We keep getting called to 8 inch subsea lines where the coating has gone on a free span, and sending divers for every one of them has to stop. I want a robot that we lower onto the pipe from the vessel. It strips the bad coating all the way round, measures the wall and wraps the bare steel again, on a clean, dry surface, while the line stays in service. So it must never cut into the steel. The pipe is 219.1 mm to API 5L, up to 0.75% oversize, with 3 mm of polyethylene on it. One dive has to do one whole repair: at least 350 mm of steel bared, a wrap at least 2.5 mm thick on it, and 75 mm of lap on sound coating at each end.

It works down to 70 m. The umbilical is 60 mm and brings 600 V DC, oil at 207 bar, dry gas and fresh water. Crane and ROV can set it down within 50 mm sideways of the pipe. Some spans leave only 450 mm between the pipe's axis and the seabed. Closed, and without the umbilical, it has to fit a deck space 1.6 m long, 0.9 m wide and 1.3 m high. Keep it under 700 kg in air, including 30 kg of extra tools, tape and resin on the working head. If power or oil fails, an ROV with an API 17H hot stab must be able to get it off the pipe.

We'll build about four a year for our own crews, and the same people will service them, so I'd like parts that an ordinary shop can make and a technician can change. This is premium equipment: a lost day offshore hurts more than a dear part, but don't spend where it buys nothing.

The designer's answer:

## What the pipe and the sea ask for

The coated pipe is 225.1 mm across, or 226.7 at 0.75% oversize. The repair needs a dry room round it, tools that circle it without end, and a way on and off from above.

Depth settles the first question. The seam seals enclose 1,112 × 763 mm, or 0.85 m². With air at surface pressure inside, 70 m of water (0.7 MPa) presses each half with 594 kN. If gas keeps the inside within 0.5 bar of the sea, that falls to 42 kN. So the chamber is filled with gas at sea pressure, a pump sends the water out, and 0.5 bar relief valves guard it.

## Main choices

| Question | Chosen | Rejected | Why it loses |
|---|---|---|---|
| Chamber | at sea pressure | at surface pressure | 14 times the load on shells and seams |
| Tool ring | one open ring, 270 mm mouth | two halves, one in each shell | teeth and track must meet exactly at each closing, and cables cross a hinge |
| Ring power | two 48 V batteries and a radio | cable from the frame | 52 wrapping turns at 240 mm radius wind up 78 m |
| Closing | cylinders across the deck | cylinders outside the shells | they add to the 780 mm width |

A fixed keel, 50 mm thick, hangs under the top deck and carries the tool machine. Two half shells swing 35° from one pivot line 718 mm above the pipe's axis. They close on the keel above the pipe and on each other below it. The two welded shells are one design, turned half round.

## Landing on the pipe

Acetal liners on the two yokes form a funnel, then a way 264 mm wide. The ring's mouth is 270, so the pipe meets plastic before it can meet the ring. The funnel's flanks reach 169.5 mm from the middle before their tips round off; less the pipe's 112.5 mm radius, that catches at least 57 mm of error.

Four hydraulic grips, 30° below level, press the pipe up against two saddles. At 10 kN each, one end gives 2 × 10 × sin 30° = 10 kN. Draining about 0.4 m³ lifts the robot with 4 kN, against 20 kN of grip.

## Closing and locking

Squeezing the seals takes an estimated 9 kN·m per shell. Each shell has two 63/35 mm cylinders, which pull: 2 × 2,155 mm² × 20.7 MPa = 89 kN, on a 166 mm lever, gives 14.8 kN·m. A 50/28 pair gives 9.3, which leaves nothing for friction.

The arms spring, so the sills are expected to stop about 3.5 mm apart. Three latch bolts with tapered noses catch from 5 mm and draw them shut. Each 25 mm latch cylinder pushes with 10 kN; at a friction of 0.4 the 5-in-13 taper still draws with 7.5 kN.

Once shut, gas pressure (28 kN·m), seals (9) and full grip thrust (16.6 kN each: 21) open the shells with 58 kN·m. On a 1,074 mm lever that is 54 kN, or 18 kN per latch. A 19.8 mm bolt in double shear sees 29 MPa.

## Turning and travelling

The ring gear has room for 160 teeth of module 3, less the mouth, which takes 74°. Two pinions stand 90° apart, so one is always in mesh. Five pairs of V rollers hold the track, and the mouth never frees more than two pairs.

| Axis | Need | Available |
|---|---|---|
| Orbit, 6 rpm | under 100 kg at 210 mm off the axis: 206 N·m, plus about 50 for cutting and rubbing | rated 300 N·m; that is 188 W from a 750 W servo through 320:1 |
| Travel, 30 mm/s | about 120 kg; even straight up, 1.2 kN | rated 2 kN: 60 W useful, about 200 W with sliding screws, from 400 W |
| Tool feed | 500 N at the cutter | 1.4 kN ram × 43/119 mm = 506 N, but under the pipe 5.9 kg of motor and miller take 58 N off; the 2 kN peak gives 723 N, and whether the ram can hold what the cut needs is to be measured, and if it can't, the miller must advance less per turn |

Travel is 500 mm on four 40 mm rails, driven by two lead screws.

## Stripping without cutting into the steel

The miller is soft bronze throughout. It leaves 0.5 mm of coat, and a wire brush takes that. Two hard stops back the control: the hood's sole rides on sound coat ahead of the cut, and the ram ends only 0.3 mm deeper. Chips are blown into a bin on the ring. An ultrasonic wheel then measures the wall.

The tape is 100 mm wide and 0.3 mm thick, laid at 10 mm pitch: ten layers, 3 mm. Over the full travel it covers 600 mm. The steel is bared for 400 mm with 10 mm tapers, so 90 mm laps the coat at each end. Before that, four nozzles rinse the pipe with fresh water and dry it with gas. Two UV lamps cure the tape.

## Pieces and how they are made

Four a year pays for no mould or casting pattern.

| Pieces | Material | Process |
|---|---|---|
| Skins | aluminium 5052-H32 | cut, rolled, welded |
| Roofs, sills, end plates, ribs, arms | aluminium 6061-T6 | milled or bent, welded; seal grooves and pivot bores cut after welding |
| Keel, deck, posts, yokes, carriage | aluminium 6061-T6 | milled from plate and screwed; all but the carriage are dowelled |
| Pins, rails, track ring, latches | stainless steel 316; hot-rolled XM-19 for the cylinder, rod and pivot pins | turned, sawn or milled |
| Ring gear; pinions | stainless 316; phosphor bronze | hobbed; unlike metals, so they don't gall |
| Saddles, liners, thrust washers | acetal | milled, turned |
| Seals, gaskets, pads | NBR | cut from sheet |
| Chip bin, tape cassette | PA12 | printed; hollow shapes with spigots or a snout |

Cylinders, servos, batteries, actuators, valves, cameras and sensors are bought. Zinc anodes guard the aluminium.

## Lines

The umbilical ends on the deck beside an oil-filled valve box. Power and signals pass through the keel to a sealed canister. The servos and the 24 V converter draw 4.8 A at most from the 600 V. A coiled lead and a coiled wash hose follow the carriage along a conduit; hanging loops follow the shells.

## Assembly and service

Keel and top frame come first. The tool machine is built and run in on the bench, then slid in from the side with 2 mm to spare at each end, which shims fill. Cylinders, shells and pivot pins follow, then the valve box. With its hoses and cable disconnected, that box comes off whole by four screws in its side cheeks and is opened on the bench.

## Check against the brief

| Target | Verdict |
|---|---|
| 70 m | to be tested |
| Pipe up to 0.75% oversize | met: the largest pipe sits 0.8 mm low in its saddles and still clears the 232 mm collars by 1.8 mm |
| 350 mm bared, 2.5 mm wrap, 75 mm lap | met by geometry: 400, 3 and 90 mm; adhesion and cure to be tested |
| Clean, dry surface; wall measured | to be tested |
| One repair per dive | to be tested; the batteries hold 864 Wh, estimated at twice the need |
| No cut into steel | to be tested: the ram's stop leaves 0.2 mm of coat only on a pipe of the size it was set for, since 0.75% oversize, with the pipe sitting low, puts the steel up to 1.6 mm further out. Where the coat has gone, the hood's sole can't hold the miller off either, and carbide teeth could cut 1.6 − 0.2 = 1.4 mm deep. So the miller is bronze of at most 90 HB. Grade B pipe, with a tensile strength of at least 415 MPa, has about 415 / 3.5 = 119 HB, 1.3 times as much, so the teeth give way before the steel does. Whether they leave it unmarked even when rubbing has hardened them, how well they strip and how long they last has to be tested on a gauge pipe before release |
| 50 mm landing error | met, 57 mm |
| 450 mm below the axis | met, 377 mm |
| 1.6 × 0.9 × 1.3 m | met: 1.38 × 0.78 × 1.13 m |
| 700 kg with 30 kg payload | not shown yet: an estimated 630 kg and the payload make 660, only 6% under; to be weighed, and the solid arms pocketed if it is over |
| ROV release | to be tested: hot stab for grips, latches and shells, a key to turn the ring's mouth down, flood valves that spring open |
| Four a year, ordinary shop | partly met: no moulds or castings, but the gears and the printed cases need specialist shops; may we buy these in and keep a spare set? |
| Line stays in service | to be worked out for each span: nothing opens the line, but at working pressure it must bear up to 16.6 kN from each grip and the robot's weight |
| Parts a technician can change | to be tried on the first robot: cutters, rollers and bearings are screwed or pressed on, seals and pads glued |
| Cost | not costed |

The weakest spot is the long 32 mm cylinder pin. At full pull it bends with 22.3 kN × 63 mm = 1.4 kN·m, or 439 MPa. Annealed 316 yields at about 205, but this pin needs at least 660 MPa, 1.5 times the stress, because a pin that gives way can let a shell swing at the crew. 316 hardly reaches that at 32 mm, so the pin is hot-rolled XM-19, a stainless steel used for boat shafts, with a certified yield of at least 725 MPa, 1.65 times the stress. The 40 mm pivot pins need it too: the narrow arms hang on them 60 mm outside the posts, where a cylinder's whole pull gives 44.6 kN × 60 mm = 2.7 kN·m, or 427 MPa. The short cylinder pins (265 MPa) and the rod pins (224 MPa) would bend in annealed 316 as well, so all these pins are of the one steel. Pushing at full pressure against a locked shell would be worse still, so the controller opens the shells only once the latch switches show all three bolts drawn. The hot stab works without the controller, so the ROV's pilot must draw the latches before he opens the shells; should a bolt stick, a push at 207 bar brings the long pin to 439 × 3,117 / 2,155 = 635 MPa, which is still under 725 but short of the 1.5 margin. To restore it, the opening line needs a relief valve at 207 × 725 / (1.5 × 635) = 157 bar or less. Two more points stay open. The shells rely on the latches for their last 3.5 mm: that gap must be measured, and the bolts given a deeper taper if it nears 5 mm. The ring's radio works only once the chamber is drained: if it floods in mid-repair, the contactors should open and springs lift the tools, which needs a tank trial.

## Open points

The model that follows doesn't have this yet:

- Bought-in gears and cases: the buyer's answer can come later.
- The relief valve in the hot stab's opening line.

design.py (build123d, millimetres) builds the pieces and their assembly, and ends with product, the parts list, where each made piece names the folder of its shop programs. Its other words: bodies: what moves as one, the first standing still; joins: how the copies of a body hold; joints: a tree, each at 0 in the pose drawn; stops: copies that meet at the end of a range; loops: pins that close a linkage; couples: gears, screws, belts and cables; cables: drawn only; order: each copy with the way it comes from, and how far; show: about six seconds of the product at work; stands: false if it is held, hung or bolted down; mounted: what a wall, door or bench holds; yearly: how many are made in a year; spec: the ratings, loads, sizes and flows of such a product; drives: what moves each axis; tools: tool points with their payload; tolerances: datums, sizes and fits that matter, by piece. Part 1 of 5:

FILE: design.py
"""Subsea pipeline repair robot: two ribbed half shells close round a pipe, and tools inside strip, measure and wrap it."""

from contextlib import contextmanager
from functools import cache
from math import acos, asin, atan2, copysign, cos, degrees, dist, hypot, pi, radians, sin, sqrt, tan

from build123d import *

# Sizes count from the pipe's axis at the middle of the shells; a pair is (y, z). The far shell is the near one turned half round.

# Pipe: API 5L, 8 inch, schedule 80, in 3 mm of polyethylene to DIN 30670. The stretch that the tools strip is drawn bare
PIPE_D, PIPE_WALL, PIPE_COAT, PIPE_XS = 219.1, 12.7, 3, (-1500, 1500)
BARE_LONG, FEATHER = 400, 10  # the miller lifts as it runs out, and so tapers the coat's edges
COATED_R = PIPE_D / 2 + PIPE_COAT
AXIS_Z = 377  # the latches are the lowest point

# Shell
SHELL_END, RIM_X = 579, 535
SKIN_R, SKIN_T = 330, 12
CROWN, WAIST = 550, 12  # the upper arc's centre lies this far across and above the axis
ROOF_Z, ROOF_T, ROOF_ROUND, ROOF_EDGE_Y = 458, 30, 30, -226
EAVES_Z = ROOF_Z - ROOF_T
ROOF_PANEL_YS, ROOF_PANEL_GAP, ROOF_PANEL_SUNK = (-185, -60), 14, 4
SILL, CONE_X, CONE_Z, CONE_D, CONE_LONG = 50, 420, -299, 16, 20
RIM_R, RIM_ROUND, PANEL_R, PANEL_Z, PANEL_SUNK, PANEL_CORNER = 335, 28, 287, 412, 8, 10.5
PANEL_X = SHELL_END - PANEL_SUNK
PANEL_T, RIM_WALL, SEAM_FLANGE, THROAT_R, HUB_R, HOLLOW_Z = 14, 23, 20, 118, 190, -60
GUSSET_ANGLES, GUSSET_RS, GUSSET_T, GUSSET_H, GUSSET_TOE = (147, 180, 213, 246), (189, 275), 14, 24, 3
LASH_D, LASH_R, LASH_H = 6, 210, 12  # a hole through the level gusset
PORT_AT, PORT_BOSS, PORT_X = (-172, 261), 44, 621
PORT_RIB_YS, PORT_RIB_H, PORT_RIB_FLAT, PORT_RIB_BLEND = (-236, -34), 28, 32, 5.5
EYE_AT, EYE_BOSS, EYE_X = (-153, 380), 30, 592

# Ribs and arms
RIB, RIB_WALL, RIB_CORNER = 60, 6, 7
RIB_R = SKIN_R + RIB
RIB_XS, RIB_CUT_ZS = (-315, 0, 170, 460), (384, 424)
FOOT_Y, FOOT_Z = -60, -352
FLOOD_D, FLOOD_R, FLOOD_ZS, FLOOD_ANGLES = 18, 347, (312, 162), (180, 212, 241)
NARROW_XS, NARROW_W, WIDE_X, WIDE_W = (-460, -170), 65, 315, 115
PIVOT_Z, KNUCKLE_R, PIVOT_D = 718, 32, 40
SHOULDER_Z, KNEE, KNEE_R = 400, (-190, 634), 50
ELBOW, ELBOW_R, ARM_ROUND = (-153, 595), 60, 6
HEEL_AT, HEEL_D, HEEL_Z = (-205, 469), 12, 380
SWING = 35

# Seals and collars
SEAL_W, SEAL_T, SEAL_BEND, GROOVE_W, GROOVE_DEEP = 8, 8, 10, 12, 6.6  # squeezed 17% when the lands meet
SEAL_X, SEAL_TOP_Z, SEAL_LOW_Z, SEAL_NECK_Z, SEAL_BUTT = 556, 443, -320, 129, 0.5
PIPE_SEAL_RS, PIPE_SEAL_T, REBATE_R, REBATE_DEEP = (109, 137), 10, 137, 27  # the coated pipe squeezes them 13%, and they fill 85% of the rebate
COLLAR_R, COLLAR_T, COLLAR_HUB_R, COLLAR_LONG, COLLAR_BORE_R = 187, 19, 145, 50, 116  # the bore clears the coat on a pipe 0.75% oversize by 2.6
COLLAR_ROUND = 5
COLLAR_BOLT_R, COLLAR_BOLT_ANGLES = 158, (128, 183, 238)
COLLAR_SCREW_R, COLLAR_SCREW_ANGLES = 173, range(105, 270, 30)
JACK_R, JACK_ANGLE = 156, 203  # a short screw guards the thread by which a collar is jacked off
KEY_LONG, KEY_SCREW_ZS = 54, (150, 172)

# Keel and top frame
KEEL_T, KEEL_FOOT_Z, KEEL_LEG_X, KEEL_ROUND, KEEL_CORNER = 50, 122, 482, 24, 10.5
NOTCH_X, NOTCH_Z, PENETRATOR_X, KEEL_UNION_X, KEEL_VALVE_X = 534, 325, 519, 490, 462
BANJO, BANJO_TAIL, BANJO_TURN, BONDED_SEAL, STEM_NUT, STEM_SPARE = (14, 8), (6, 22), 15, (14, 8.7, 1), (13, 5), 1  # under the keel, on each union's M8x1 stem
SADDLE, SADDLE_X, SADDLE_PITCH, SADDLE_FLOOR = (86, 48), 527, 56, 3.5
STRIP_T, STRIP_Z, STRIP_FOOT_R, STRIP_SCREW_ZS = 24, 189, 18, (216, 270, 324, 378)
LAP_PROUD, LAP_RELIEF, LAP_CORNER, LAP_ZS, LAP_SCREW_Y, LAP_SCREW_ZS = 6, 2, 6.5, (-190, -325), -14, (-245, -275, -300)  # the strip over the lower seam: each shell carries one, which laps the other shell
DECK_Z, DECK_T, DECK_HALF, DECK_XS = 492, 20, 113, (-470, 598)
DECK_TOP = DECK_Z + DECK_T
DECK_SCREW_XS, DECK_DOWEL_XS, DECK_WINDOW = (-428, -315, -170, -50, 50, 170, 315, 428), (-365, 365), (443, 541, 22)
POST_XS, INNER_POST_X, POST_T, POST_HALF = (230, 400), 110, 30, 94
POST_SCREW_YS, POST_DOWEL_YS, POST_DOWEL_IN = (-82, -38, 38, 82), (-60, 60), 16
POST_HIP_Z, POST_HIP_R, POST_WAIST_Z, POST_BLEND = 574, 24, 602, 8.5
EAR_AT, EAR, CHECK_T, CHECK_PITCH = (-55, 660), 50, 20, 30
BEAM_W, BEAM_ZS, BEAM_NECK_Z, BEAM_ROUND, BEAM_SCREWS = 52, (595, 665), 640, 6, ((-14, 652), (14, 652))
SLING_X, SLING_W, SLING_DEEP, SLING_FLANK, SLING_BLEND = 30, 60, 12, 30, 20  # the robot hangs level in a 2 t round sling, choked on the beam over its centre of mass
WASHER_D, CAP_D, CAP_LONG = 54, 46, 26
BUSH_D, BUSH_LONG, BUSH_FLANGE, BUSH_GRIP, BUSH_PLAY = 44, 30, (52, 2), 0.08, 0.15
END_PLAY, ARM_PLAY = 0.5, 3  # the wide arm alone places its shell along the pipe; the narrow arms have room for the pull of the welds
CLIP_XS, CLIP_AT, CLIP_D, CLIP_SCREW_Y, LUG_T, EARTH_AT = (-200, 85, 315), (129, 514), 25, 101, 2, (440, -95)  # the earth point as (x, y)

# Box, bracket and umbilical
BOX_XS, BOX_HALF, BOX_ZS = (618, 756), 125, (521, 741)
BOX_WALL, BOX_FLOOR, BOX_CORNER, BOX_SCREW_IN = 22, 12, 12, 9.5
LID_T, LID_SPIGOT, LID_INSET = 14, 10, 2
LID_LUG_Z, LID_LUG_LONG, LID_LUG_RAMP = 84, 18, 4
GASKET_W, GASKET_T, GASKET_GROOVE = 5, 2, (7.5, 1.6)  # squeezed 20% when the box seats on the lid
CHEEK_T, CHEEK_TOE, CHEEK_NECK, CHEEK_R = 12, (456, 524), (580, 725), 75  # corners as (x, z)
CHEEK_SCREWS = ((480, 502), (570, 502), (608, 532), (608, 694))  # as (x, z)
LID_BOLTS, LID_GLAND, LID_WINDOWS = ((-86, 590), (86, 590), (-96, 668), (96, 668)), (-4, 695), ((-76, 88, 648), (-10, 70, 538))  # windows as (y, y, foot)
UNION_YS, UNION_ZS, UNION_HEX, UNION_LONG = (6, 30, 54), (554, 578, 602, 626), 14, 26  # one for each hose; the valve pack lies on them with O-rings
PACK, PACK_Z, PACK_SCREWS = (190, 90, 55), 590, (172, 66)
BOARD, BOARD_HOLES, BOARD_T, SPACER_H = (150, 84), (140, 74), 1.6, 10
BOARD_INLET, COIL_PITCH, COIL_PLUG_Y, VALVE_PITCH, COIL_ZS, COIL_LONG = (-62, -15), 10, 35, 26, (14, 41), 36
UMBILICAL_D, UMBILICAL_AT, TERMINATION_D, TERMINATION_H = 60, (550, -50), 76, 190  # place as (x, y)
TERMINATION_PITCH, TERMINATION_FLANGE = 98, 12
COMPENSATOR_AT, COMPENSATOR_D, COMPENSATOR_LONG = (52, 684), 66, 120
BOX_RELIEF_AT, BOX_RELIEF = (-55, 690), (30, 22)
STAB_AT, STAB_D, STAB_BORE, STAB_LONG, STAB_OUT, STAB_PITCH, STAB_FOOT = (590, 610), 50, 35, 100, 32, 120, 8  # API 17H dual port, on the far cheek; place as (x, z)

# Swing cylinders
BASE_PIN, BASE_PIN_D, ROD_PIN, ROD_PIN_D, ROD_PIN_LONG = (60, 553), 32, (-190, 548), 25, 54
BORE_D, ROD_D, BARREL_D, BARREL_XS, PISTON_XS = 63, 35, 72, (18, 175), (36, 58)
BASE_EYE_D, BASE_EYE_W, ROD_EYE_R, ROD_EYE_W, ROD_NECK = 52, 88, 20, 25, 48
SWING_RESERVE = 4  # stroke left when the shells are shut, so that the lands meet first
POCKET_Y, POCKET_H, POCKET_R, KEEPER_AT = -212, 50, 6.5, (-190, 527)

# Latches and anodes, under the sills
LATCH_XS, LATCH_Z, LATCH_H, LATCH_LIP, LATCH_STROKE = (-340, 0, 340), -356, 42, 19, 45
FORK_XS, FORK_GAP, TONGUE_W, LATCH_BASE_Y, LATCH_RELIEF = (-36, 88), 24, 22, -24, 2
LATCH_SCREWS, LATCH_DOWEL_Y, BOLT_D, BOLT_PLAY, BOLT_XS = ((-24, -36), (24, -36)), -36, 20, 0.2, (-32, 28)  # screws as (x, y)
BOLT_TAPER = (5, 13)  # as (rise, length): it draws the sills together against the seals and the spring of the arms
TONGUE_LEAD_IN = 3  # the tongue enters its fork before the guide cones meet
LATCH_BARREL_D, LATCH_BARREL_LONG, NOSE = 36, 80, 14
ANODE_XS, ANODE, ANODE_PITCH = (-460, -170), (120, 28, 25), 80
DECK_ANODES = ((0, 92),)  # as (x, y)

# Grips and the fittings on the end plates
GRIP_ANGLE, GRIP_RS, GRIP_W, GRIP_T, GRIP_STROKE, GRIP_SPIGOT = 210, (170, 280), 66, 50, 30, (36, 5)
GRIP_SCREWS = [(r, side) for r in (186, 264) for side in (-24, 24)]
PAD_R, PAD_ARC, PAD_W, PAD_T = 112, 44, 48, 6  # the coated pipe squeezes a pad 9%, at 4 MPa
SHOE_W, SHOE_T, GRIP_RESERVE = 90, 20, 5  # stroke left when a pad lies on the pipe
PUMP_AT, PUMP_D, PUMP_ZS, PUMP_OUT, PUMP_PITCH = (-85, -200), 44, (-95, 45), 24, 64
FLOOD_VALVE_AT = (505, -27)  # in the sill, as (x, y): the sea comes in at the bottom, and the gas leaves by the vent in the keel
VALVE_D, VALVE_LONG, KEEL_VALVE, GLAND_LONG, CAMERA = 44, 38, (30, 58), 45, (42, 58)
WASH_VALVE, PADDLE, PADDLE_Z = (34, 62), (70, 10, 30), 98  # an ROV turns the vent open by its paddle

# Travel
YOKE_T, YOKE_R, YOKE_TOP, YOKE_SCREW_ZS, YOKE_DOWEL_ZS = 20, 305, 420, (200, 255, 310), (228, 282)
SHIM_T, SHIM_Z = 2, 185  # the tool machine slides in with this much room at each end, which its shims then fill
YOKE_OUT = KEEL_LEG_X - SHIM_T
YOKE_X = YOKE_OUT - YOKE_T
ENTRY_HALF, FUNNEL_Z, FUNNEL_ANGLE, VEE_GAP, ENTRY_ROUND, LEG_TIP_R = 132, -200, 40, 3, 30, 8  # the yokes' legs lead the pipe past the ring, on to the saddles
LINER_T, LINER_W, LINER_PROUD, LINER_SIDE = 12, 36, 4, ((82, 110), (152, -20), (152, -170), (175, -220))
LINER_SLEEVE = (8, 6.4, 5)  # it takes the screw's preload off the plastic
RAILS, RAIL_D, RAIL_SUNK = ((-232, 264), (-180, 385), (180, 385), (232, 264)), 40, 5
CONDUIT_AT, CONDUIT_D, CONDUIT_BORE, CONDUIT_SUNK = (45, 315), 16, 13, 8
TRAVEL_Z, TRAVEL, LEAD_D, LEAD = 364, 500, 25, 5
TRAVEL_MODULE, MOTOR_TEETH, SCREW_TEETH, GEAR_W, GEAR_GAP = 2, 32, 26, 18, 7
SEAT_DEEP, SEAT_BORE, RETAINER, RETAINER_PCD, RETAINER_PLAY = 15, 34, (66, 5), 54, 0.1  # a lead screw's left bearing is fixed, and its right one floats 1.5 each way
LEAD_Y = TRAVEL_MODULE * (MOTOR_TEETH + SCREW_TEETH) / 2
TRAVEL_SERVO, ORBIT_SERVO, SPINDLE = (80, 230, 50, 70, 6), (90, 260, 60, 75, 6), (76, 150, 40, 60, 5)  # diameter, length, spigot, bolt circle, screw
SLIDER, NUT, SLIDER_FLANGE = (52, 104, 74, 64), (40, 42, 62, 51), 8  # diameter, length, flange, bolt circle
YOKE_PORTS, LIMIT_GAP, BUFFER, YOKE_WINDOW = ((-262, 165), (262, 165)), 2, (55, 25), ((-165, 225), 56)
LIMIT_AT = (-128, 359)
GUIDE_SEAT, GUIDE_BORE, GUIDE_LONG, GUIDE_HEAD, GUIDE_GRIP, KEY_FUNNEL = 28, 21, 82, (38, 7), 0.04, (34, 12)  # for an ROV's key, 20 across and 700 long; the funnel as (mouth, depth)
CAN_AT, CAN_D, CAN_WALL, CAN_LONG, CAN_PCD = (135, 318), 104, 11, 230, 93
CAN_SEAT_D, CAN_LEAD_IN, CAP_FLANGE, CAP_SPIGOT, O_RING = 83, (2.5, 20), 12, 11, (78, 3)  # the lead-in as (length, angle); its mouth is wider than the O-ring
TRAY, TRAY_Y, TRAY_SLOT = (62, 213.6, 3), -22, 3
CONVERTER, CONTROLLER, MODULE_ZS, MODULE_PITCH = (54, 36, 96), (54, 28, 76), (68, 168), 40

# Carriage and orbit ring
CARRIAGE_X, CARRIAGE_T, CARRIAGE_R, CARRIAGE_ZS, ARCH_R, MOUTH = -120, 20, 308, (-75, 420), 138, 270
RING_MODULE, RING_TEETH, PINION_TEETH, RING_T, RING_BORE_R = 3, 160, 20, 20, 175
TRACK_RS, TRACK_VEE, TRACK_GAP = (185, 235), 6, 6
ROLLER_R, ROLLER_W, ROLLER_ANGLES = 16, 18, (-10, 28, 90, 152, 190)  # three pairs hold the ring wherever its mouth stands
PINION_ANGLES, PINION_R, PINION_W = (45, 135), RING_MODULE * (RING_TEETH + PINION_TEETH) / 2, 24
HOUSING_D, HOUSING_OUT, HOUSING_FLANGE, HOUSING_PCD = 58, 20, (84, 8), 72
ORBIT_AT, PULLEY_TEETH, BELT_PITCH, BELT_W, PULLEY_W, PULLEY_HUB = (-128, 324), 30, 8, 30, 36, 7
BELT_BACK, BELT_ROOT = 1.5, 0.7  # from the pitch line of the belt, HTD 1160-8M-30
# The idler runs on the belt's back and wraps it round 11 teeth of the motor's pulley; its eccentric, drawn at mid throw, gives 6 mm of belt each way
TENSIONER_AT, IDLER_D, IDLER_HUB, ECCENTRIC = (-35, 293), 90, 40, (6, -35)  # the eccentric as (throw, angle)
HOME_AT, CARRIAGE_WINDOW = (-35, 207), ((160, 310), 44)
NOZZLE_R, NOZZLE_ANGLE, NOZZLE_LOW, NOZZLE_HEX, NOZZLE_OUT, NOZZLE_SLANT = 152, 55, (150, -60), (17, 14), 38, 45
RING_SCREW_R, RING_SCREW_ANGLES, RING_DOWEL_ANGLES = 200, (-28, -2, 36, 82.5, 129, 148, 182, 208), (6, 174)
BUS_R, BUS_END, BUS_W, BUS_DEEP, OVERRIDE_HEX = 183, -33, 8, 7, 17  # the ring's cable lies potted in a groove

# Tools on the ring. In a station's own frame x points outward and z along the pipe.
# The ring carries its own batteries and is worked by radio, so no line crosses to it and it turns without end
TOOL_ANGLE, TOOL_PIVOT_R, TOOL_ARM, FEED, CUTTER_W = -14, 215, 120, 35, 34
MILLER_D, MILLER_LEAVES, FEED_RESERVE = 110, 0.5, 0.1
BRUSH_D = MILLER_D + 2 * MILLER_LEAVES  # the brush is 115 across and is drawn as the pipe bends its wires
SENSOR_SEAT, SENSOR = 38, (18, 12)
# Miller and brush run in hoods, and blow chips and rust through a hose each into a bin of 2.7 l, whose felt lets the gas out
HOOD_RS, HOOD_FLOOR, HOOD_H, HOOD_WINDOW, HOOD_BLEND, HOOD_COVER, HOOD_EYE = (59.5, 63), 5, 42, 49, 8.5, 3, 34
HOOD_LUG_R, HOOD_LUG_D, HOOD_LUG_ANGLES = 63.5, 10, (40, 112, 248, 320)
CHIP_PORT_R, CHIP_BORE, CHIP_SPIGOT, CHIP_HOSE_D = 58, 25, (32, 20), 36
BIN_RS, BIN_ANGLES, BIN_H, BIN_WALL, BIN_CORNER, BIN_INLET, BIN_LID_T, FELT = (140, 280), (44, 100.5), 103, 2.5, 8, (254, 62), 3, (3, 14)  # the inlet as (radius, height), the felt as (thickness, inset)
BIN_VENT_D, BIN_VENT_RS, BIN_VENT_PITCH, BOSS, BOSS_IN = 36, (182, 236), 15, (11, 14), 6.5
SHELF_T, SHELF_NOTCH_R, BIN_LEGS, BIN_LEG = 12, 238, ((196, 12), (222, -14), (258, 0)), (13, 35, 10)  # a leg as (flats, length, stud)
TOOL_POST_D, TOOL_POST_H, TOOL_PILOT, TOOL_PIN_D, TOOL_ARM_T = 30, 85, (16, 4), 20, 20  # a cutter comes off its shaft between arm and ring
LEVER, LEVER_ANGLE, RAM_ANCHOR, RAM_D, RAM_XS, RAM_MOTOR = 55, -13, (195, -105), 30, (18, 84), (36, -34)  # the motor as (diameter, z)
BATTERY_W, BATTERY_YS, BATTERY_ZS, BATTERY_FOOT = 86, (-36, 60), (8, 160), 16
STATION_R, WORK_Z, SPOOL_ANGLE, ROLLER_ANGLE, PROBE_ANGLE, DISPENSER_ANGLES = 210, 62, 60.5, 92, 108, (122, 135.5)
POD_D, JUNCTION_NECK, JUNCTION_LONG, JUNCTION_STUD, DISPENSER_LONG = 46, 8, 93, 11, 220
# One roll makes the whole repair: a helix of 10 mm pitch over the whole travel, with a full turn at each end, takes 36.5 m, lies 3 thick on all the bare steel and laps the coat by 90.
# Only its film leader is threaded on deck, over the guide roller and round the pressure roller, which sets the leader's butyl tab on the washed and dried pipe.
# Its tail is loose on the core and is rolled down last, so nothing has to be cut; two lamps cure it as it is laid, and for 30 minutes more
ROLL_D, ROLL_BORE, TAPE_W, TAPE_T, ROLL_NOTCH = 130, 38, 100, 0.3, (26, 6.4, 10)
SPOOL_Z, SPOOL_FLANGE, SPOOL_LONG, SPOOL_PIN_D, SPOOL_FOOT_D, DOG = 9, (130, 3), 77, 16, 40, (6, 16, 8)  # the driving pin as (diameter, length, z)
BRAKE, BRAKE_FLAT, WAVE_FITTED = (36, 5), 6.5, 2
# The roll dives in a cassette that keeps out sea, light and dust. It is topped up with the tape's own resin, so that its seals bear no pressure
CASE_DS, CASE_FLOOR, CASE_TOP, CASE_RELIEF, CASE_FOOT_AT, CASE_FOOT_D = (134, 142), 8.5, 122, (234, 5.5), (-4, 83), 16
CASE_LUG_R, CASE_LUG_ANGLES, CASE_LID_T, CASE_PLUG = 76, (60, 200, 300), 4, 9
FOOT_RING, LID_RING, GROOVE_BY_CORD = (36, 2.5), (128, 3.5), 1.35  # O-rings, squeezed 20%
SNOUT_ANGLE, SNOUT_R, SNOUT_W, THROAT, THROAT_FLARE, LIP_T, LIP_GAP = 153, 84, 14, 1.6, (12, 76), 2, 0.1  # the flare as (width, end)
BLADDER = (40, 20, 12, 12)  # diameter, height, nose, its length
LAMP_ANGLE, LAMP_RS, LAMP_FOOT, LAMP_SCREW_RS = -21, (152, 178), (222, 18, 8), (196, 214)  # the foot as (end, width, thickness)
SLIDE_RS, SLIDE_W, SLIDE_H, SLIDE_SCREWS, SLIDE_RELIEF = (182, 270), 44, 104, ((194, -15), (222, 15)), (232, 6)
SLIDE_PLATE, SLIDE_ROD, SLIDE_ROD_PITCH, LIFT = (10, 30, 76), (12, 80), 56, 20
HEAD_D, HEAD_BRIDGE, HEAD_PITCH, WHEEL_W, WHEEL_FLANK = 32, 9, 38, 20, (6, 15)  # the flank as (width, angle): it climbs a weld's cap
GUIDE_D, GUIDE_ANGLE, AXLE_D, FORK_CHEEK, FORK_TOE, FORK_YS = 14, 260, 8, 8, 10.5, (-30, 10)

# Cable clips hold the ends of the hanging loops and of the coils, and the leads down the end plates
CABLE_CLIP_DS, CABLE_CLIP_W, CABLE_CLIP_TAB = (6, 8, 12), 12, 11  # for a grip's hose, a coil's end, and a hose with its leads
LOOP_CLIP_AT, SIDE_CLIP, LOW_CLIP = (-150, 417), (299, 100), (283, 232)  # the side clip as (radius, z), the low one as (radius, angle)
YOKE_CLIP_AT, CARRIAGE_CLIP_AT = (62, 267), (65, 274)
CURL_X, CURL_R, CURL_TURNS, CURL_PITCH = 420, 14, 10, 18  # the coiled lead

# Standard parts
G_EIGHTH = 9.73  # ISO 228 G1/8
PITCH = {3: 0.5, 4: 0.7, 5: 0.8, 6: 1, 8: 1.25, G_EIGHTH: 0.907, 10: 1.5, 12: 1.75, 16: 2, 20: 1.5, 24: 1.5}  # M20 and M24 are the fine threads of glands
TAP_DRILL = {3: 2.5, 4: 3.3, 5: 4.2, 6: 5, 8: 6.8, G_EIGHTH: 8.8, 10: 8.5, 12: 10.2, 16: 14, 20: 18.5, 24: 22.5}
CLEAR = {3: 3.4, 4: 4.5, 5: 5.5, 6: 6.6, 8: 9, 10: 11, 12: 13.5}
HEAD = {3: (5.5, 2.5), 4: (7, 3), 5: (8.5, 4), 6: (10, 5), 8: (13, 6), 10: (16, 8), 12: (18, 10)}  # ISO 4762: head and key
COUNTERBORE = {5: 10, 6: 11, 8: 15, 10: 18, 12: 20}
LOCK_NUT = {10: (16, 8.4, 11.4), 12: (18, 10.8, 14.4)}  # ISO 7040: across flats, hexagon, height
SUNK_HEAD, INSERT = 11.2, (5, 8)  # ISO 10642 M5; the brass insert for M4 as (diameter, length)
BEARINGS = {6004: (20, 42, 12), 6005: (25, 47, 12)}
KEYS = {16: (5, 3, 2.3, 12), 20: (6, 3.5, 2.8, 28)}  # DIN 6885 by shaft: width, depth in the shaft and in the hub, length
END_WASHER, DOWEL_D, DOWEL_HOLE, DOWEL_LONG = (26, 3), 8, 7.98, 30  # ISO 2338 m6 pins, pressed in
# ISO 8735 m6 pins slip through one piece and are lightly pressed into the other, so that 11 kN on their M6 thread draws them; the keel's legs, which they leave at each service, are H7
PULL_D, PULL_HOLE, PULL_SLIP, PULL_LONG = 12, 11.99, 12.03, 40
WASHER_M12 = (24, 13, 2.5)  # ISO 7089
LEAD_IN, PLAY, PRINT_PLAY = 0.5, 0.05, 0.4

UP, DOWN = (Align.CENTER, Align.CENTER, Align.MIN), (Align.CENTER, Align.CENTER, Align.MAX)
EAST, WEST, NORTH, SOUTH, SKY, GROUND = (1, 0, 0), (-1, 0, 0), (0, 1, 0), (0, -1, 0), (0, 0, 1), (0, 0, -1)
CUT = Mode.SUBTRACT


# ---------------------------------------------------------------- features


def polar(r, angle, side=0):
    """The place at radius r and that angle, moved by side along the tangent."""
    a = radians(angle)
    return (r * cos(a) - side * sin(a), r * sin(a) + side * cos(a))


def bolt_circle(at, d, first=45):
    return [(at[0] + x, at[1] + y) for x, y in (polar(d / 2, first + 90 * k) for k in range(4))]


def bearing_to(a, b):
    return degrees(atan2(b[1] - a[1], b[0] - a[0]))


def flank(r, z):
    """The place at height z on the upper arc of the outline that has radius r below the axis."""
    return (CROWN - sqrt((r + CROWN) ** 2 - (z - WAIST) ** 2), z)


def facing(x, y, z, way):
    """A place whose z points that way."""
    return Location(Plane((x, y, z), x_dir=(0, way[0], 0) if way[0] else (1, 0, 0), z_dir=way))


def across(x, pairs, way=EAST):
    return [facing(x, y, z, way) for y, z in pairs]


def level(z, pairs, way=SKY):
    return [facing(x, y, z, way) for x, y in pairs]


def drilled(d, depth):
    Cylinder(d / 2, depth, align=DOWN, mode=CUT)


def tapped(d, depth, pilot=None):
    """A thread, and its pilot hole, which goes three pitches further unless its depth is given."""
    drilled(d, depth)
    drilled(TAP_DRILL[d], pilot or depth + 3 * PITCH[d])


def counterbored(d, depth, sunk=None):
    drilled(CLEAR[d], depth)
    drilled(COUNTERBORE[d], sunk or d + 1)


def seat(d, depth):
    """A fitting bore with its lead-in."""
    drilled(d, depth)
    Cone(d / 2 + LEAD_IN - 1, d / 2 + LEAD_IN, 1, align=DOWN, mode=CUT)


def countersunk(depth):
    """For an M5 screw."""
    drilled(CLEAR[5], depth)
    Cone(CLEAR[5] / 2, SUNK_HEAD / 2, (SUNK_HEAD - CLEAR[5]) / 2, align=DOWN, mode=CUT)


def dowelled(inside=PULL_LONG / 2, d=PULL_HOLE):
    """A blind hole for one end of a pull dowel."""
    drilled(d, inside + 1)


def span(a0, a1, b0, b1, mode=Mode.ADD, corner=0):
    """A rectangle between two pairs of limits."""
    with Locations(((a0 + a1) / 2, (b0 + b1) / 2)):
        if corner:
            RectangleRounded(abs(a1 - a0), abs(b1 - b0), corner, mode=mode)
        else:
            Rectangle(abs(a1 - a0), abs(b1 - b0), mode=mode)


def block(x0, x1, y0, y1, z0, z1, mode=Mode.ADD):
    with Locations(((x0 + x1) / 2, (y0 + y1) / 2, (z0 + z1) / 2)):
        Box(abs(x1 - x0), abs(y1 - y0), abs(z1 - z0), mode=mode)


def disc(d, z0, z1, mode=Mode.ADD):
    with Locations((0, 0, (z0 + z1) / 2)):
        Cylinder(d / 2, abs(z1 - z0), mode=mode)


def barrel(d, x0, x1, mode=Mode.ADD):
    """A cylinder that lies along x."""
    with Locations(((x0 + x1) / 2, 0, 0)):
        Cylinder(d / 2, abs(x1 - x0), rotation=(0, 90, 0), mode=mode)


def corners(sketch, *places):
    """The corners of a sketch that lie nearest to these places."""
    return [sketch.vertices().sort_by_distance((*p, 0))[0] for p in places]


def rims(part, *circles):
    """The round edges of a turned piece, each given by diameter and height."""
    return [e for e in part.edges().filter_by(GeomType.CIRCLE) if any(abs(2 * e.radius - d) < 0.001 and abs(e.arc_center.Z - z) < 0.001 for d, z in circles)]


def stud(d, root, length):
    """A thread that starts at a shoulder, with its relief; a negative length points down."""
    relief = 2 * PITCH[d] * length / abs(length)
    disc(d - 1.6 * PITCH[d], root, root + relief)
    disc(d, root + relief, root + length)


def shaft_keyway(d, z):
    width, depth, _, length = KEYS[d]
    extrude(Plane.YZ.offset(d / 2 - depth) * Pos(0, z) * key_outline(width, length), depth, mode=CUT)


def hub_bore(d, z0, z1):
    width, _, depth, _ = KEYS[d]
    disc(d, z0, z1, CUT)
    block(0, d / 2 + depth, -width / 2, width / 2, z0, z1, CUT)


def key_outline(width, length):
    with BuildSketch() as outline:
        SlotOverall(length, width, rotation=90)
    return outline.sketch


@cache
def hoop(r, top, rounded=0):
    """The near half of the shell's outline: a quarter circle below the axis, a flatter arc above it, and a level top."""
    with BuildSketch() as outline:
        with BuildLine():
            Polyline((0, -r), (0, top), flank(r, top))
            RadiusArc(flank(r, top), (-r, WAIST), -(r + CROWN))
            Line((-r, WAIST), (-r, 0))
            RadiusArc((-r, 0), (0, -r), -r)
        make_face()
        if rounded:
            fillet(corners(outline, flank(r, top)), rounded)
    return outline.sketch


@cache
def gear_outline(module, teeth):
    """Involute teeth at 20 degrees, one of them on the x axis."""
    pitch = module * teeth / 2
    base, tip, root = pitch * cos(radians(20)), pitch + module, pitch - 1.25 * module

    def half_tooth(r):
        pressure = acos(min(base / r, 1))
        return degrees((pi / 2 - 0.025) / teeth + tan(radians(20)) - radians(20) - tan(pressure) + pressure)

    start, edges = max(base, root), []
    for k in range(teeth):
        middle = 360 * k / teeth
        rising, falling = ([polar(r, middle + way * half_tooth(r)) for r in (start, (start + tip) / 2, tip)] for way in (-1, 1))
        foot, heel = (polar(root, middle + way * half_tooth(start)) for way in (-1, 1))
        edges += [Edge.make_three_point_arc(*rising), Edge.make_three_point_arc(rising[2], polar(tip, middle), falling[2]), Edge.make_three_point_arc(*falling[::-1])]
        edges += [Edge.make_line(foot, rising[0]), Edge.make_line(falling[0], heel)] if start > root else []
        edges.append(Edge.make_line(heel, polar(root, middle + 360 / teeth - half_tooth(start))))
    return Face(Wire(edges))


def bush(d, bore, length, chamfered=LEAD_IN):
    with BuildPart() as part:
        disc(d, 0, length)
        if bore:
            disc(bore, 0, length, CUT)
        if chamfered:
            chamfer(rims(part, (d, 0), (d, length)), chamfered)
    return part.part


# ---------------------------------------------------------------- shells: welded from skin, roof, sill, end plates, ribs and arms

FLOOD_HOLES = [*(flank(FLOOD_R, z) for z in FLOOD_ZS), *(polar(FLOOD_R, a) for a in FLOOD_ANGLES)]
SKIN_START = degrees(asin(SILL / (SKIN_R - SKIN_T)))
SKIN_END = degrees(asin((EAVES_Z - WAIST) / (SKIN_R + CROWN)))
ARMS = [*((x, NARROW_W) for x in NARROW_XS), (WIDE_X, WIDE_W)]
COLLAR_BOLTS = [polar(COLLAR_BOLT_R, a) for a in COLLAR_BOLT_ANGLES]
COLLAR_SCREWS = [polar(COLLAR_SCREW_R, a) for a in COLLAR_SCREW_ANGLES]
JACK_AT = polar(JACK_R, JACK_ANGLE)
LAP_SCREWS = [(LAP_SCREW_Y, z) for z in LAP_SCREW_ZS]
GRIP_HOLES = [polar(r, GRIP_ANGLE, side) for r, side in GRIP_SCREWS]
PUMP_HOLES = [(PUMP_AT[0] + way * PUMP_PITCH / 2, PUMP_AT[1]) for way in (-1, 1)]
HOLLOW_X = PANEL_X - PANEL_T
SHELL_CLIPS = [(HOLLOW_X, LOOP_CLIP_AT, 270), (HOLLOW_X, flank(*SIDE_CLIP), 0), (RIM_X, polar(*LOW_CLIP), LOW_CLIP[1])]  # face, screw, and bearing of the eye
LATCH_HOLES = [(x + dx, y) for x in LATCH_XS for dx, y in LATCH_SCREWS]
LATCH_DOWELS = [(x, LATCH_DOWEL_Y) for x in LATCH_XS]
SILL_ANODES = [(x, ANODE[1] / 2 - SILL) for x in ANODE_XS]


def anode_holes(anodes):
    return [(x + way * ANODE_PITCH / 2, y) for x, y in anodes for way in (-1, 1)]


def make_skin():
    def edge(r):
        y, z = polar(r + CROWN, 180 - SKIN_END)
        return polar(r, 270 - SKIN_START), (-r, 0), (-r, WAIST), (CROWN + y, WAIST + z)

    with BuildPart() as skin:
        with BuildSketch(Plane.YZ):
            with BuildLine():
                for r in (SKIN_R, SKIN_R - SKIN_T):
                    foot, low, high, eaves = edge(r)
                    RadiusArc(foot, low, r)
                    Line(low, high)
                    RadiusArc(high, eaves, r + CROWN)
                for end in (0, 3):
                    Line(edge(SKIN_R)[end], edge(SKIN_R - SKIN_T)[end])
            make_face()
        extrude(amount=RIM_X, both=True)
    return skin.part


@cache
def seam_line(z, width, end):
    """A seam seal or its groove, as (x, z): along the shell at height z, toward the pipe at both ends, and out to the collars."""
    neck = SEAL_NECK_Z if z > 0 else -SEAL_NECK_Z
    with BuildSketch() as line:
        with BuildLine() as path:
            FilletPolyline((-end, neck), (-SEAL_X, neck), (-SEAL_X, z), (SEAL_X, z), (SEAL_X, neck), (end, neck), radius=SEAL_BEND)
        trace(path.wire(), width)
    return line.sketch


def seam_groove(z):
    """Cuts the groove of the top seal (z over 0) or the bottom seal into the seam's face."""
    face = -KEEL_T / 2 if z > 0 else 0
    extrude(Plane.XZ.offset(-face) * seam_line(z, GROOVE_W, SHELL_END), GROOVE_DEEP, dir=SOUTH, mode=CUT)


def seam_seal(z):
    with BuildPart() as seal:
        extrude(seam_line(z, SEAL_W, PANEL_X), SEAL_T, dir=SKY)
    return seal.part


def make_top_seal():
    return seam_seal(SEAL_TOP_Z)


def make_bottom_seal():
    return seam_seal(SEAL_LOW_Z)


@cache
def roof_outline():
    with BuildSketch() as outline:
        add(hoop(RIM_R, ROOF_Z, ROOF_ROUND))
        span(ROOF_EDGE_Y, -KEEL_T / 2, EAVES_Z, ROOF_Z, Mode.INTERSECT)
    return outline.sketch


def make_roof():
    stops = [edge for x, width in ARMS for edge in (x - width / 2, x + width / 2)][1:] + [RIM_X]
    with BuildPart() as roof:
        extrude(Plane.YZ * roof_outline(), RIM_X, dir=EAST, both=True)
        with BuildSketch(Plane.XY.offset(ROOF_Z)):
            for x0, x1 in zip(stops[::2], stops[1::2]):
                span(x0 + ROOF_PANEL_GAP, x1 - ROOF_PANEL_GAP, *ROOF_PANEL_YS, corner=PANEL_CORNER)
        extrude(amount=-ROOF_PANEL_SUNK, mode=CUT)
        seam_groove(SEAL_TOP_Z)
    return roof.part


def make_sill():
    with BuildPart() as sill:
        block(-RIM_X, RIM_X, -SILL, 0, -RIM_R, SILL - RIM_R)
        seam_groove(SEAL_LOW_Z)
        with Locations(*level(-RIM_R, LATCH_HOLES, GROUND)):
            tapped(12, 24)
        with Locations(*level(-RIM_R, LATCH_DOWELS, GROUND)):
            dowelled()
        with Locations((*FLOOD_VALVE_AT, SILL - RIM_R)):
            tapped(20, 18, SILL)
        with Locations(*level(-RIM_R, anode_holes(SILL_ANODES), GROUND)):
            tapped(8, 17)
        with Locations(facing(CONE_X, 0, CONE_Z, NORTH)):
            tapped(10, 18)
        with Locations(facing(-CONE_X, 0, CONE_Z, NORTH)):
            drilled(CONE_D + 1, CONE_LONG + 3)  # takes the other sill's cone
    return sill.part


def make_guide_cone():
    with BuildPart() as cone:
        disc(CONE_D, 0, CONE_LONG)
        stud(10, 0, -15)
        chamfer(rims(cone, (CONE_D, CONE_LONG)), 5)
        chamfer(rims(cone, (10, -15)), 1.1)
        with Locations(facing(CONE_D / 2, 0, CONE_LONG / 3, EAST)):
            drilled(4, CONE_D)  # for a tommy bar
    return cone.part


def cut_at_seam(proud=0):
    """Leaves the near side of a sketch, up to the keel above the pipe and up to the middle below it; a seal's ends stand proud."""
    span(proud, RIM_R, -ROOF_Z, ROOF_Z, CUT)
    span(proud - KEEL_T / 2, proud, 0, ROOF_Z, CUT)


def ramps():
    """The slanted backs of the gussets and of the rib through the port's boss: the place, and the low and the high end as (distance, height)."""
    gussets = [(Rot(a, 0, 0), (GUSSET_RS[1], GUSSET_TOE), (GUSSET_RS[0], GUSSET_H)) for a in GUSSET_ANGLES]
    return gussets + [(Pos(0, 0, PORT_AT[1]), (y, GUSSET_TOE), (PORT_AT[0] + way * PORT_RIB_FLAT, PORT_RIB_H)) for y, way in zip(PORT_RIB_YS, (-1, 1))]


@cache
def make_right_end_plate():
    with BuildPart() as plate:
        extrude(Plane.YZ.offset(RIM_X) * hoop(RIM_R, ROOF_Z, ROOF_ROUND), SHELL_END - RIM_X, dir=EAST)
        fillet([e for e in plate.edges().group_by(Axis.X)[-1] if e.center().Y < -1], RIM_ROUND)
        with BuildSketch(Plane.YZ.offset(SHELL_END)) as panel:
            add(hoop(PANEL_R, PANEL_Z, PANEL_CORNER))
        extrude(amount=-PANEL_SUNK, mode=CUT)
        with BuildSketch(Plane.YZ.offset(RIM_X)) as hollow:
            add(hoop(RIM_R - RIM_WALL, EAVES_Z))
            span(-RIM_R, -KEEL_T / 2 - SEAM_FLANGE, HOLLOW_Z, EAVES_Z, Mode.INTERSECT)
            Circle(HUB_R, mode=CUT)
            fillet([v for v in hollow.vertices() if not -1 < v.Y < WAIST + 1], PANEL_CORNER)
            with Locations(PORT_AT):
                Circle(VALVE_D / 2 + 3, mode=CUT)
        extrude(amount=HOLLOW_X - RIM_X, mode=CUT)
        with BuildSketch(Plane.YZ.offset(PANEL_X)) as port_rib:
            span(*PORT_RIB_YS, PORT_AT[1] - GUSSET_T / 2, PORT_AT[1] + GUSSET_T / 2)
            with Locations(PORT_AT):
                Circle(PORT_BOSS / 2)
            fillet([v for v in port_rib.vertices() if abs(v.X - PORT_AT[0]) < PORT_RIB_FLAT and abs(abs(v.Y - PORT_AT[1]) - GUSSET_T / 2) < 0.01], PORT_RIB_BLEND)
        extrude(amount=PORT_RIB_H)
        with BuildSketch(Plane.YZ.offset(PANEL_X)):
            for a in GUSSET_ANGLES:
                with Locations(polar(sum(GUSSET_RS) / 2, a)):
                    Rectangle(GUSSET_RS[1] - GUSSET_RS[0], GUSSET_T, rotation=a)
        extrude(amount=GUSSET_H)
        for at, (toe, low), (top, high) in ramps():
            with BuildSketch(Plane(at)):
                Polygon((PANEL_X + low, toe), (PANEL_X + high, top), (PANEL_X + high, toe), align=None)
            extrude(amount=GUSSET_T, both=True, mode=CUT)
        for at, d, x in ((PORT_AT, PORT_BOSS, PORT_X), (EYE_AT, EYE_BOSS, EYE_X)):
            with Locations(facing(0, *at, EAST)):
                disc(d, PANEL_X, x)
        barrel(2 * THROAT_R, RIM_X, SHELL_END, CUT)
        block(RIM_X, SHELL_END, -KEEL_T / 2, 0, 0, ROOF_Z, CUT)
        seam_groove(SEAL_TOP_Z)
        seam_groove(SEAL_LOW_Z)
        with Locations(facing(EYE_X, *EYE_AT, EAST)):
            tapped(16, 20)  # takes a handling eye in the shop
        with Locations(facing(RIM_X, *PORT_AT, WEST)):
            tapped(20, 18, PORT_X - RIM_X)
        with Locations(facing(RIM_X, *polar(sum(GRIP_RS) / 2, GRIP_ANGLE), WEST)):
            drilled(GRIP_SPIGOT[0], GRIP_SPIGOT[1] + 0.5)  # takes the grip's thrust
        with Locations(*across(PANEL_X, COLLAR_BOLTS)):
            tapped(10, 19)
        with Locations(*across(SHELL_END, LAP_SCREWS)):
            tapped(5, 21)
        with Locations((PANEL_X + LASH_H, -LASH_R, GUSSET_T / 2)):
            drilled(LASH_D, GUSSET_T)
        with Locations(*across(PANEL_X, COLLAR_SCREWS), *across(RIM_X, GRIP_HOLES + PUMP_HOLES, WEST)):
            tapped(8, 17)
        with Locations(*[facing(x, *at, WEST) for x, at, _ in SHELL_CLIPS]):
            tapped(5, 10)
    return plate.part


def make_left_end_plate():
    with BuildPart() as plate:
        add(mirror(make_right_end_plate(), Plane.YZ, mode=Mode.PRIVATE))
    return plate.part


@cache
def make_right_collar():
    with BuildPart() as collar:
        for r, length in ((COLLAR_R, COLLAR_T), (COLLAR_HUB_R, COLLAR_LONG)):
            with BuildSketch(Plane.YZ.offset(PANEL_X)):
                Circle(r)
                Circle(COLLAR_BORE_R, mode=CUT)
                cut_at_seam()
            extrude(amount=length)
        fillet(collar.edges().group_by(Axis.X)[-1].filter_by(GeomType.CIRCLE).sort_by(SortBy.RADIUS)[-1], COLLAR_ROUND)
        barrel(2 * REBATE_R, PANEL_X, PANEL_X + REBATE_DEEP, CUT)
        with Locations(*across(PANEL_X + COLLAR_T, COLLAR_BOLTS)):
            drilled(CLEAR[10], COLLAR_T)
        with Locations(*across(PANEL_X + COLLAR_T, COLLAR_SCREWS)):
            counterbored(8, COLLAR_T)
        with Locations(facing(PANEL_X + COLLAR_T, *JACK_AT, EAST)):
            drilled(8, COLLAR_T)
    return collar.part


def make_left_collar():
    with BuildPart() as collar:
        add(mirror(make_right_collar(), Plane.YZ, mode=Mode.PRIVATE))
    return collar.part


def lap_outline(relief):
    """The side of the lap strip, as (x, z): it fills the sunk panel and follows the rim's round."""
    centre, step = (SHELL_END - RIM_ROUND, RIM_ROUND - RIM_R), LAP_CORNER + 0.5 - PANEL_R
    with BuildSketch() as outline:
        for r, mode in ((RIM_ROUND + LAP_PROUD, Mode.ADD), (RIM_ROUND + relief, CUT)):
            with Locations(centre):
                Circle(r, mode=mode)
            span(centre[0], centre[0] + r, centre[1], LAP_ZS[0], mode)
        span(PANEL_X + relief, SHELL_END + LAP_PROUD, step, LAP_ZS[0])
        span(PANEL_X, SHELL_END + LAP_PROUD, *LAP_ZS, Mode.INTERSECT)
        fillet(corners(outline, (SHELL_END + relief, step)), LAP_CORNER)
    return outline.sketch


def make_lap_strip():
    half = KEEL_T / 2 - 1
    with BuildPart() as strip:
        extrude(Plane.XZ.offset(-half) * lap_outline(LAP_RELIEF), 2 * half, dir=SOUTH)
        extrude(Plane.XZ.offset(half) * lap_outline(0), half - LAP_RELIEF, dir=NORTH)
        with Locations(*across(SHELL_END + LAP_PROUD, LAP_SCREWS)):
            countersunk(PANEL_SUNK + LAP_PROUD)
    return strip.part


def make_pipe_seal():
    with BuildPart() as seal:
        with BuildSketch():
            Circle(PIPE_SEAL_RS[1])
            Circle(PIPE_SEAL_RS[0], mode=CUT)
            cut_at_seam(SEAL_BUTT)
        extrude(amount=PIPE_SEAL_T)
    return seal.part


def make_rib():
    r, (low, high) = SKIN_R + RIB / 2, RIB_CUT_ZS
    with BuildPart() as rib:
        with BuildLine(Plane.YZ) as path:
            RadiusArc((0, -r), (-r, 0), r)
            Line((-r, 0), (-r, WAIST))
            RadiusArc((-r, WAIST), flank(r, ROOF_Z), r + CROWN)
        with BuildSketch(Plane.XZ):
            with Locations((0, -r)):
                RectangleRounded(RIB, RIB, RIB_CORNER)
                RectangleRounded(RIB - 2 * RIB_WALL, RIB - 2 * RIB_WALL, RIB_CORNER - RIB_WALL, mode=CUT)
        sweep(path=path.wire())
        with BuildSketch(Plane.YZ.offset(-RIB)):  # both ends are cut off at a slant and stay open
            Polygon((-2 * r, FOOT_Z), (FOOT_Y, FOOT_Z), (FOOT_Y, high), flank(SKIN_R, high), flank(RIB_R, low), (-2 * r, low), align=None)
        extrude(amount=2 * RIB, mode=Mode.INTERSECT)
        with Locations(*across(RIB / 2, FLOOD_HOLES)):
            drilled(FLOOD_D, RIB)
    return rib.part


def knuckle_tangent(start, side):
    """Where a straight edge from start runs into the knuckle."""
    y, z = polar(KNUCKLE_R, bearing_to((0, PIVOT_Z), start) + side * degrees(acos(KNUCKLE_R / dist(start, (0, PIVOT_Z)))))
    return (y, PIVOT_Z + z)


@cache
def arm_outline():
    shoulder, crest, throat = flank(RIB_R, SHOULDER_Z), knuckle_tangent(KNEE, -1), knuckle_tangent(ELBOW, 1)
    with BuildSketch() as outline:
        with BuildLine():
            Polyline(shoulder, (ELBOW[0], SHOULDER_Z), ELBOW, throat)
            ThreePointArc(throat, (KNUCKLE_R, PIVOT_Z), crest)
            Polyline(crest, KNEE, shoulder)
        make_face()
        fillet(corners(outline, KNEE), KNEE_R)
        fillet(corners(outline, ELBOW), ELBOW_R)
        add(hoop(RIB_R, SHOULDER_Z))
        span(FOOT_Y, RIB_R, -RIB_R, SHOULDER_Z, CUT)
        span(-RIB_R, 0, -RIB_R, FOOT_Z, CUT)
        add(hoop(SKIN_R, EAVES_Z), mode=CUT)
        add(hoop(RIM_R, ROOF_Z, ROOF_ROUND) & Pos(0, EAVES_Z) * Face.make_rect(2 * RIM_R, 2 * ROOF_T).moved(Pos(0, ROOF_T)), mode=CUT)
        Polygon(flank(SKIN_R, HEEL_Z), (0, EAVES_Z), flank(RIM_R, EAVES_Z), align=None, mode=CUT)  # clears the weld under the roof's edge
    return outline.sketch


@cache
def arm_free_edge():
    """The stretch of an arm's outline that doesn't lie on the shell, from its foot round the knuckle to the roof."""
    shell = hoop(RIM_R + 1, ROOF_Z + 1).face()
    return Wire([e for e in arm_outline().edges() if not shell.is_inside(e.position_at(0.5)) and abs(e.position_at(0.5).X - FOOT_Y) > 0.01])

def arm(width):
    with BuildPart() as part:
        extrude(Plane.YZ * arm_outline(), width / 2, dir=EAST, both=True)
        sides = part.edges().group_by(Axis.X)
        fillet([e for e in sides[0] + sides[-1] if arm_free_edge().distance_to((e.position_at(0.5).Y, e.position_at(0.5).Z)) < 0.01], ARM_ROUND)
        with BuildSketch(Plane.XZ.offset(-POCKET_Y)):  # takes the cylinder's rod eye
            with Locations((0, ROD_PIN[1])):
                RectangleRounded(ROD_EYE_W + 2, POCKET_H, POCKET_R)
        extrude(amount=POCKET_Y - ELBOW[0] - 2 * POCKET_R, mode=CUT)
        with Locations(facing(width / 2, 0, PIVOT_Z, EAST), facing(-width / 2, 0, PIVOT_Z, WEST)):
            seat(BUSH_D, width)
        with Locations(*across(width / 2, FLOOD_HOLES)):
            drilled(FLOOD_D, width)
        with Locations(facing(width / 2, *HEEL_AT, EAST)):
            drilled(HEEL_D, width)
        with Locations(facing(-width / 2, *ROD_PIN, WEST)):
            seat(ROD_PIN_D, (width + ROD_PIN_LONG) / 2 + 0.2)
        with Locations(facing(-width / 2, *KEEPER_AT, WEST)):
            tapped(6, 11)
    return part.part


def make_narrow_arm():
    return arm(NARROW_W)


def make_wide_arm():
    return arm(WIDE_W)


# ---------------------------------------------------------------- latches and grips


def latch_block(x1, lugs):
    """A base on the sill with lugs that reach under the seam, and the bolt's bore through them."""
    with BuildPart() as part:
        with BuildSketch(Plane.XY.offset(-RIM_R)) as plan:
            span(FORK_XS[0], x1, -SILL, LATCH_BASE_Y)
            for lug in lugs:
                span(*lug, LATCH_BASE_Y, LATCH_LIP)
            fillet([v for v in plan.vertices() if abs(v.Y - LATCH_BASE_Y) < 0.01 and FORK_XS[0] < v.X < x1], 6.5)
        extrude(amount=-LATCH_H)
        block(FORK_XS[0], x1, -LATCH_RELIEF, LATCH_LIP, -RIM_R - LATCH_RELIEF, -RIM_R, CUT)
        with Locations(facing(x1, 0, LATCH_Z, EAST)):
            drilled(BOLT_D, x1 - FORK_XS[0])
        with Locations((0, LATCH_DOWEL_Y, -RIM_R)):
            drilled(PULL_SLIP, LATCH_H)
        with Locations(*level(-RIM_R - LATCH_H, LATCH_SCREWS, GROUND)):
            counterbored(12, LATCH_H)
    return part.part


def make_latch_fork():
    with BuildPart() as fork:
        add(latch_block(FORK_XS[1], ((FORK_XS[0], -FORK_GAP / 2), (FORK_GAP / 2, FORK_XS[1]))))
        with Locations(facing(FORK_XS[1], 0, LATCH_Z, EAST)):
            tapped(24, NOSE + 3)
    return fork.part


def make_latch_tongue():
    with BuildPart() as tongue:
        add(latch_block(-FORK_XS[0], ((-TONGUE_W / 2, TONGUE_W / 2),)))
        chamfer(tongue.edges().filter_by(Axis.Z).group_by(Axis.Y)[-1], TONGUE_LEAD_IN)
    return tongue.part


def make_latch_bolt():
    d, length = BOLT_D - BOLT_PLAY, BOLT_XS[1] - BOLT_XS[0]
    with BuildPart() as bolt:
        Cone(d / 2 - BOLT_TAPER[0], d / 2, BOLT_TAPER[1], align=UP)
        disc(d, BOLT_TAPER[1], length)
        chamfer(rims(bolt, (d, length)), LEAD_IN)
        with Locations((0, 0, length)):
            tapped(8, 15)
    return bolt.part


def make_latch_cylinder():
    with BuildPart() as cylinder:
        disc(LATCH_BARREL_D, 0, LATCH_BARREL_LONG)
        disc(24, -NOSE, 0)
        disc(25, 4, 16 + LATCH_STROKE, CUT)
        disc(12.1, -NOSE, 4, CUT)
    return cylinder.part


def make_latch_rod():
    end = BOLT_XS[1] - FORK_XS[1]
    with BuildPart() as rod:
        disc(24.9, 4, 16)
        disc(12, end, 4)
        disc(8, end - 12, end)
    return rod.part


def make_grip_cylinder():
    with BuildPart() as cylinder:
        block(*GRIP_RS, -GRIP_W / 2, GRIP_W / 2, -GRIP_T / 2, GRIP_T / 2)
        with Locations((sum(GRIP_RS) / 2, 0, GRIP_T / 2)):
            disc(GRIP_SPIGOT[0] - 2 * PLAY, 0, GRIP_SPIGOT[1])
        chamfer(cylinder.edges().group_by(Axis.Z)[-1], LEAD_IN)
        barrel(32, GRIP_RS[0] + 22 - GRIP_RESERVE, GRIP_RS[0] + 42 + GRIP_STROKE, CUT)
        barrel(20.1, GRIP_RS[0], GRIP_RS[0] + 22, CUT)
        with Locations(*level(-GRIP_T / 2, GRIP_SCREWS, GROUND)):
            counterbored(8, GRIP_T)
    return cylinder.part


SHOE_BACK = PAD_R + PAD_T + SHOE_T


def make_grip_rod():
    with BuildPart() as rod:
        barrel(31.9, GRIP_RS[0] + 22, GRIP_RS[0] + 42)
        barrel(20, SHOE_BACK, GRIP_RS[0] + 22)
        barrel(12, SHOE_BACK - 18, SHOE_BACK)
    return rod.part


def make_grip_shoe():
    with BuildPart() as shoe:
        with BuildSketch():
            span(PAD_R / 2, SHOE_BACK, -SHOE_W / 2, SHOE_W / 2)
            Circle(PAD_R + PAD_T, mode=CUT)
        extrude(amount=(PAD_W + 1) / 2, both=True)  # one side slides on the end plate, so it can't turn
        with Locations(facing(SHOE_BACK, 0, 0, EAST)):
            drilled(12, SHOE_T + 1)
    return shoe.part


def make_grip_pad():
    with BuildPart() as pad:
        with BuildSketch():
            Circle(PAD_R + PAD_T)
            Circle(PAD_R, mode=CUT)
            Polygon((0, 0), polar(2 * PAD_R, -PAD_ARC / 2), polar(2 * PAD_R, PAD_ARC / 2), align=None, mode=Mode.INTERSECT)
        extrude(amount=PAD_W / 2, both=True)
    return pad.part


def make_pipe():
    with BuildPart() as pipe:
        with BuildSketch(Plane.XZ):
            left, right = ([(PIPE_D / 2, WORK_X + way * BARE_LONG / 2), (COATED_R, WORK_X + way * (BARE_LONG / 2 + FEATHER)), (COATED_R, end), (0, end)] for way, end in zip((-1, 1), PIPE_XS))
            Polygon(*reversed(left), *right, align=None)
        revolve(axis=Axis.Z)
        disc(PIPE_D - 2 * PIPE_WALL, *PIPE_XS, CUT)
    return pipe.part


# ---------------------------------------------------------------- keel and top frame

POST_SCREWS, POST_DOWELS = ([(way * x, y) for way in (1, -1) for x in (INNER_POST_X, *POST_XS) for y in ys] for ys in (POST_SCREW_YS, POST_DOWEL_YS))
SADDLE_SCREWS = [(way * SADDLE_PITCH / 2, 0) for way in (-1, 1)]
CLIP_SCREWS = [(x, CLIP_SCREW_Y) for x in CLIP_XS]
TERMINATION_SCREWS = bolt_circle(UMBILICAL_AT, TERMINATION_PITCH)[::2]
STAB_SCREWS = [(0, way * STAB_PITCH / 2) for way in (-1, 1)]
STAB = facing(STAB_AT[0], DECK_HALF + CHEEK_T, STAB_AT[1], NORTH)
UNIONS = [(y, z) for y in UNION_YS for z in UNION_ZS]
BANJO_STACK = 2 * BANJO[1] + 3 * BONDED_SEAL[2] + STEM_NUT[1] + STEM_SPARE
KEEL_STEM = DECK_Z - EAVES_Z + BANJO_STACK
BANJO_ZS = [EAVES_Z - k * (BANJO[1] + BONDED_SEAL[2]) for k in (1, 2)]
CHECK_SCREWS = [(EAR_AT[0] + y, EAR_AT[1] + z) for y, z in (polar(CHECK_PITCH / 2, a) for a in (45, 225))]
PIVOT_XS = [-x + way * (NARROW_W / 2 + BUSH_FLANGE[1] + ARM_PLAY) for x, way in zip(reversed(NARROW_XS), (-1, 1))]
WASHER_T = POST_XS[1] - POST_T / 2 - WIDE_X - WIDE_W / 2 - BUSH_FLANGE[1] - END_PLAY
THIN_WASHER_T = WASHER_T + END_PLAY - ARM_PLAY
SPACER_LONG = (POST_XS[1] - POST_XS[0] - POST_T - BASE_EYE_W) / 2 - END_PLAY
BOX_Z = sum(BOX_ZS) / 2
BOX_SIZE = (2 * BOX_HALF, BOX_ZS[1] - BOX_ZS[0])
BOX_DEEP = BOX_XS[1] - BOX_XS[0] - LID_T
BOX_SCREWS = sorted({(way * a * (BOX_SIZE[0] / 2 - BOX_SCREW_IN), side * b * (BOX_SIZE[1] / 2 - BOX_SCREW_IN)) for way in (1, -1) for side in (1, -1) for a, b in ((1, 1), (1, 1 / 3), (1 / 3, 1))})
PACK_HOLES = [(way * PACK_SCREWS[0] / 2, side * PACK_SCREWS[1] / 2) for way in (1, -1) for side in (1, -1)]
COILS = [(VALVE_PITCH * (k - 2.5), z) for k in range(6) for z in COIL_ZS]
BOARD_SCREWS = [(way * BOARD_HOLES[0] / 2, side * BOARD_HOLES[1] / 2) for way in (1, -1) for side in (1, -1)]
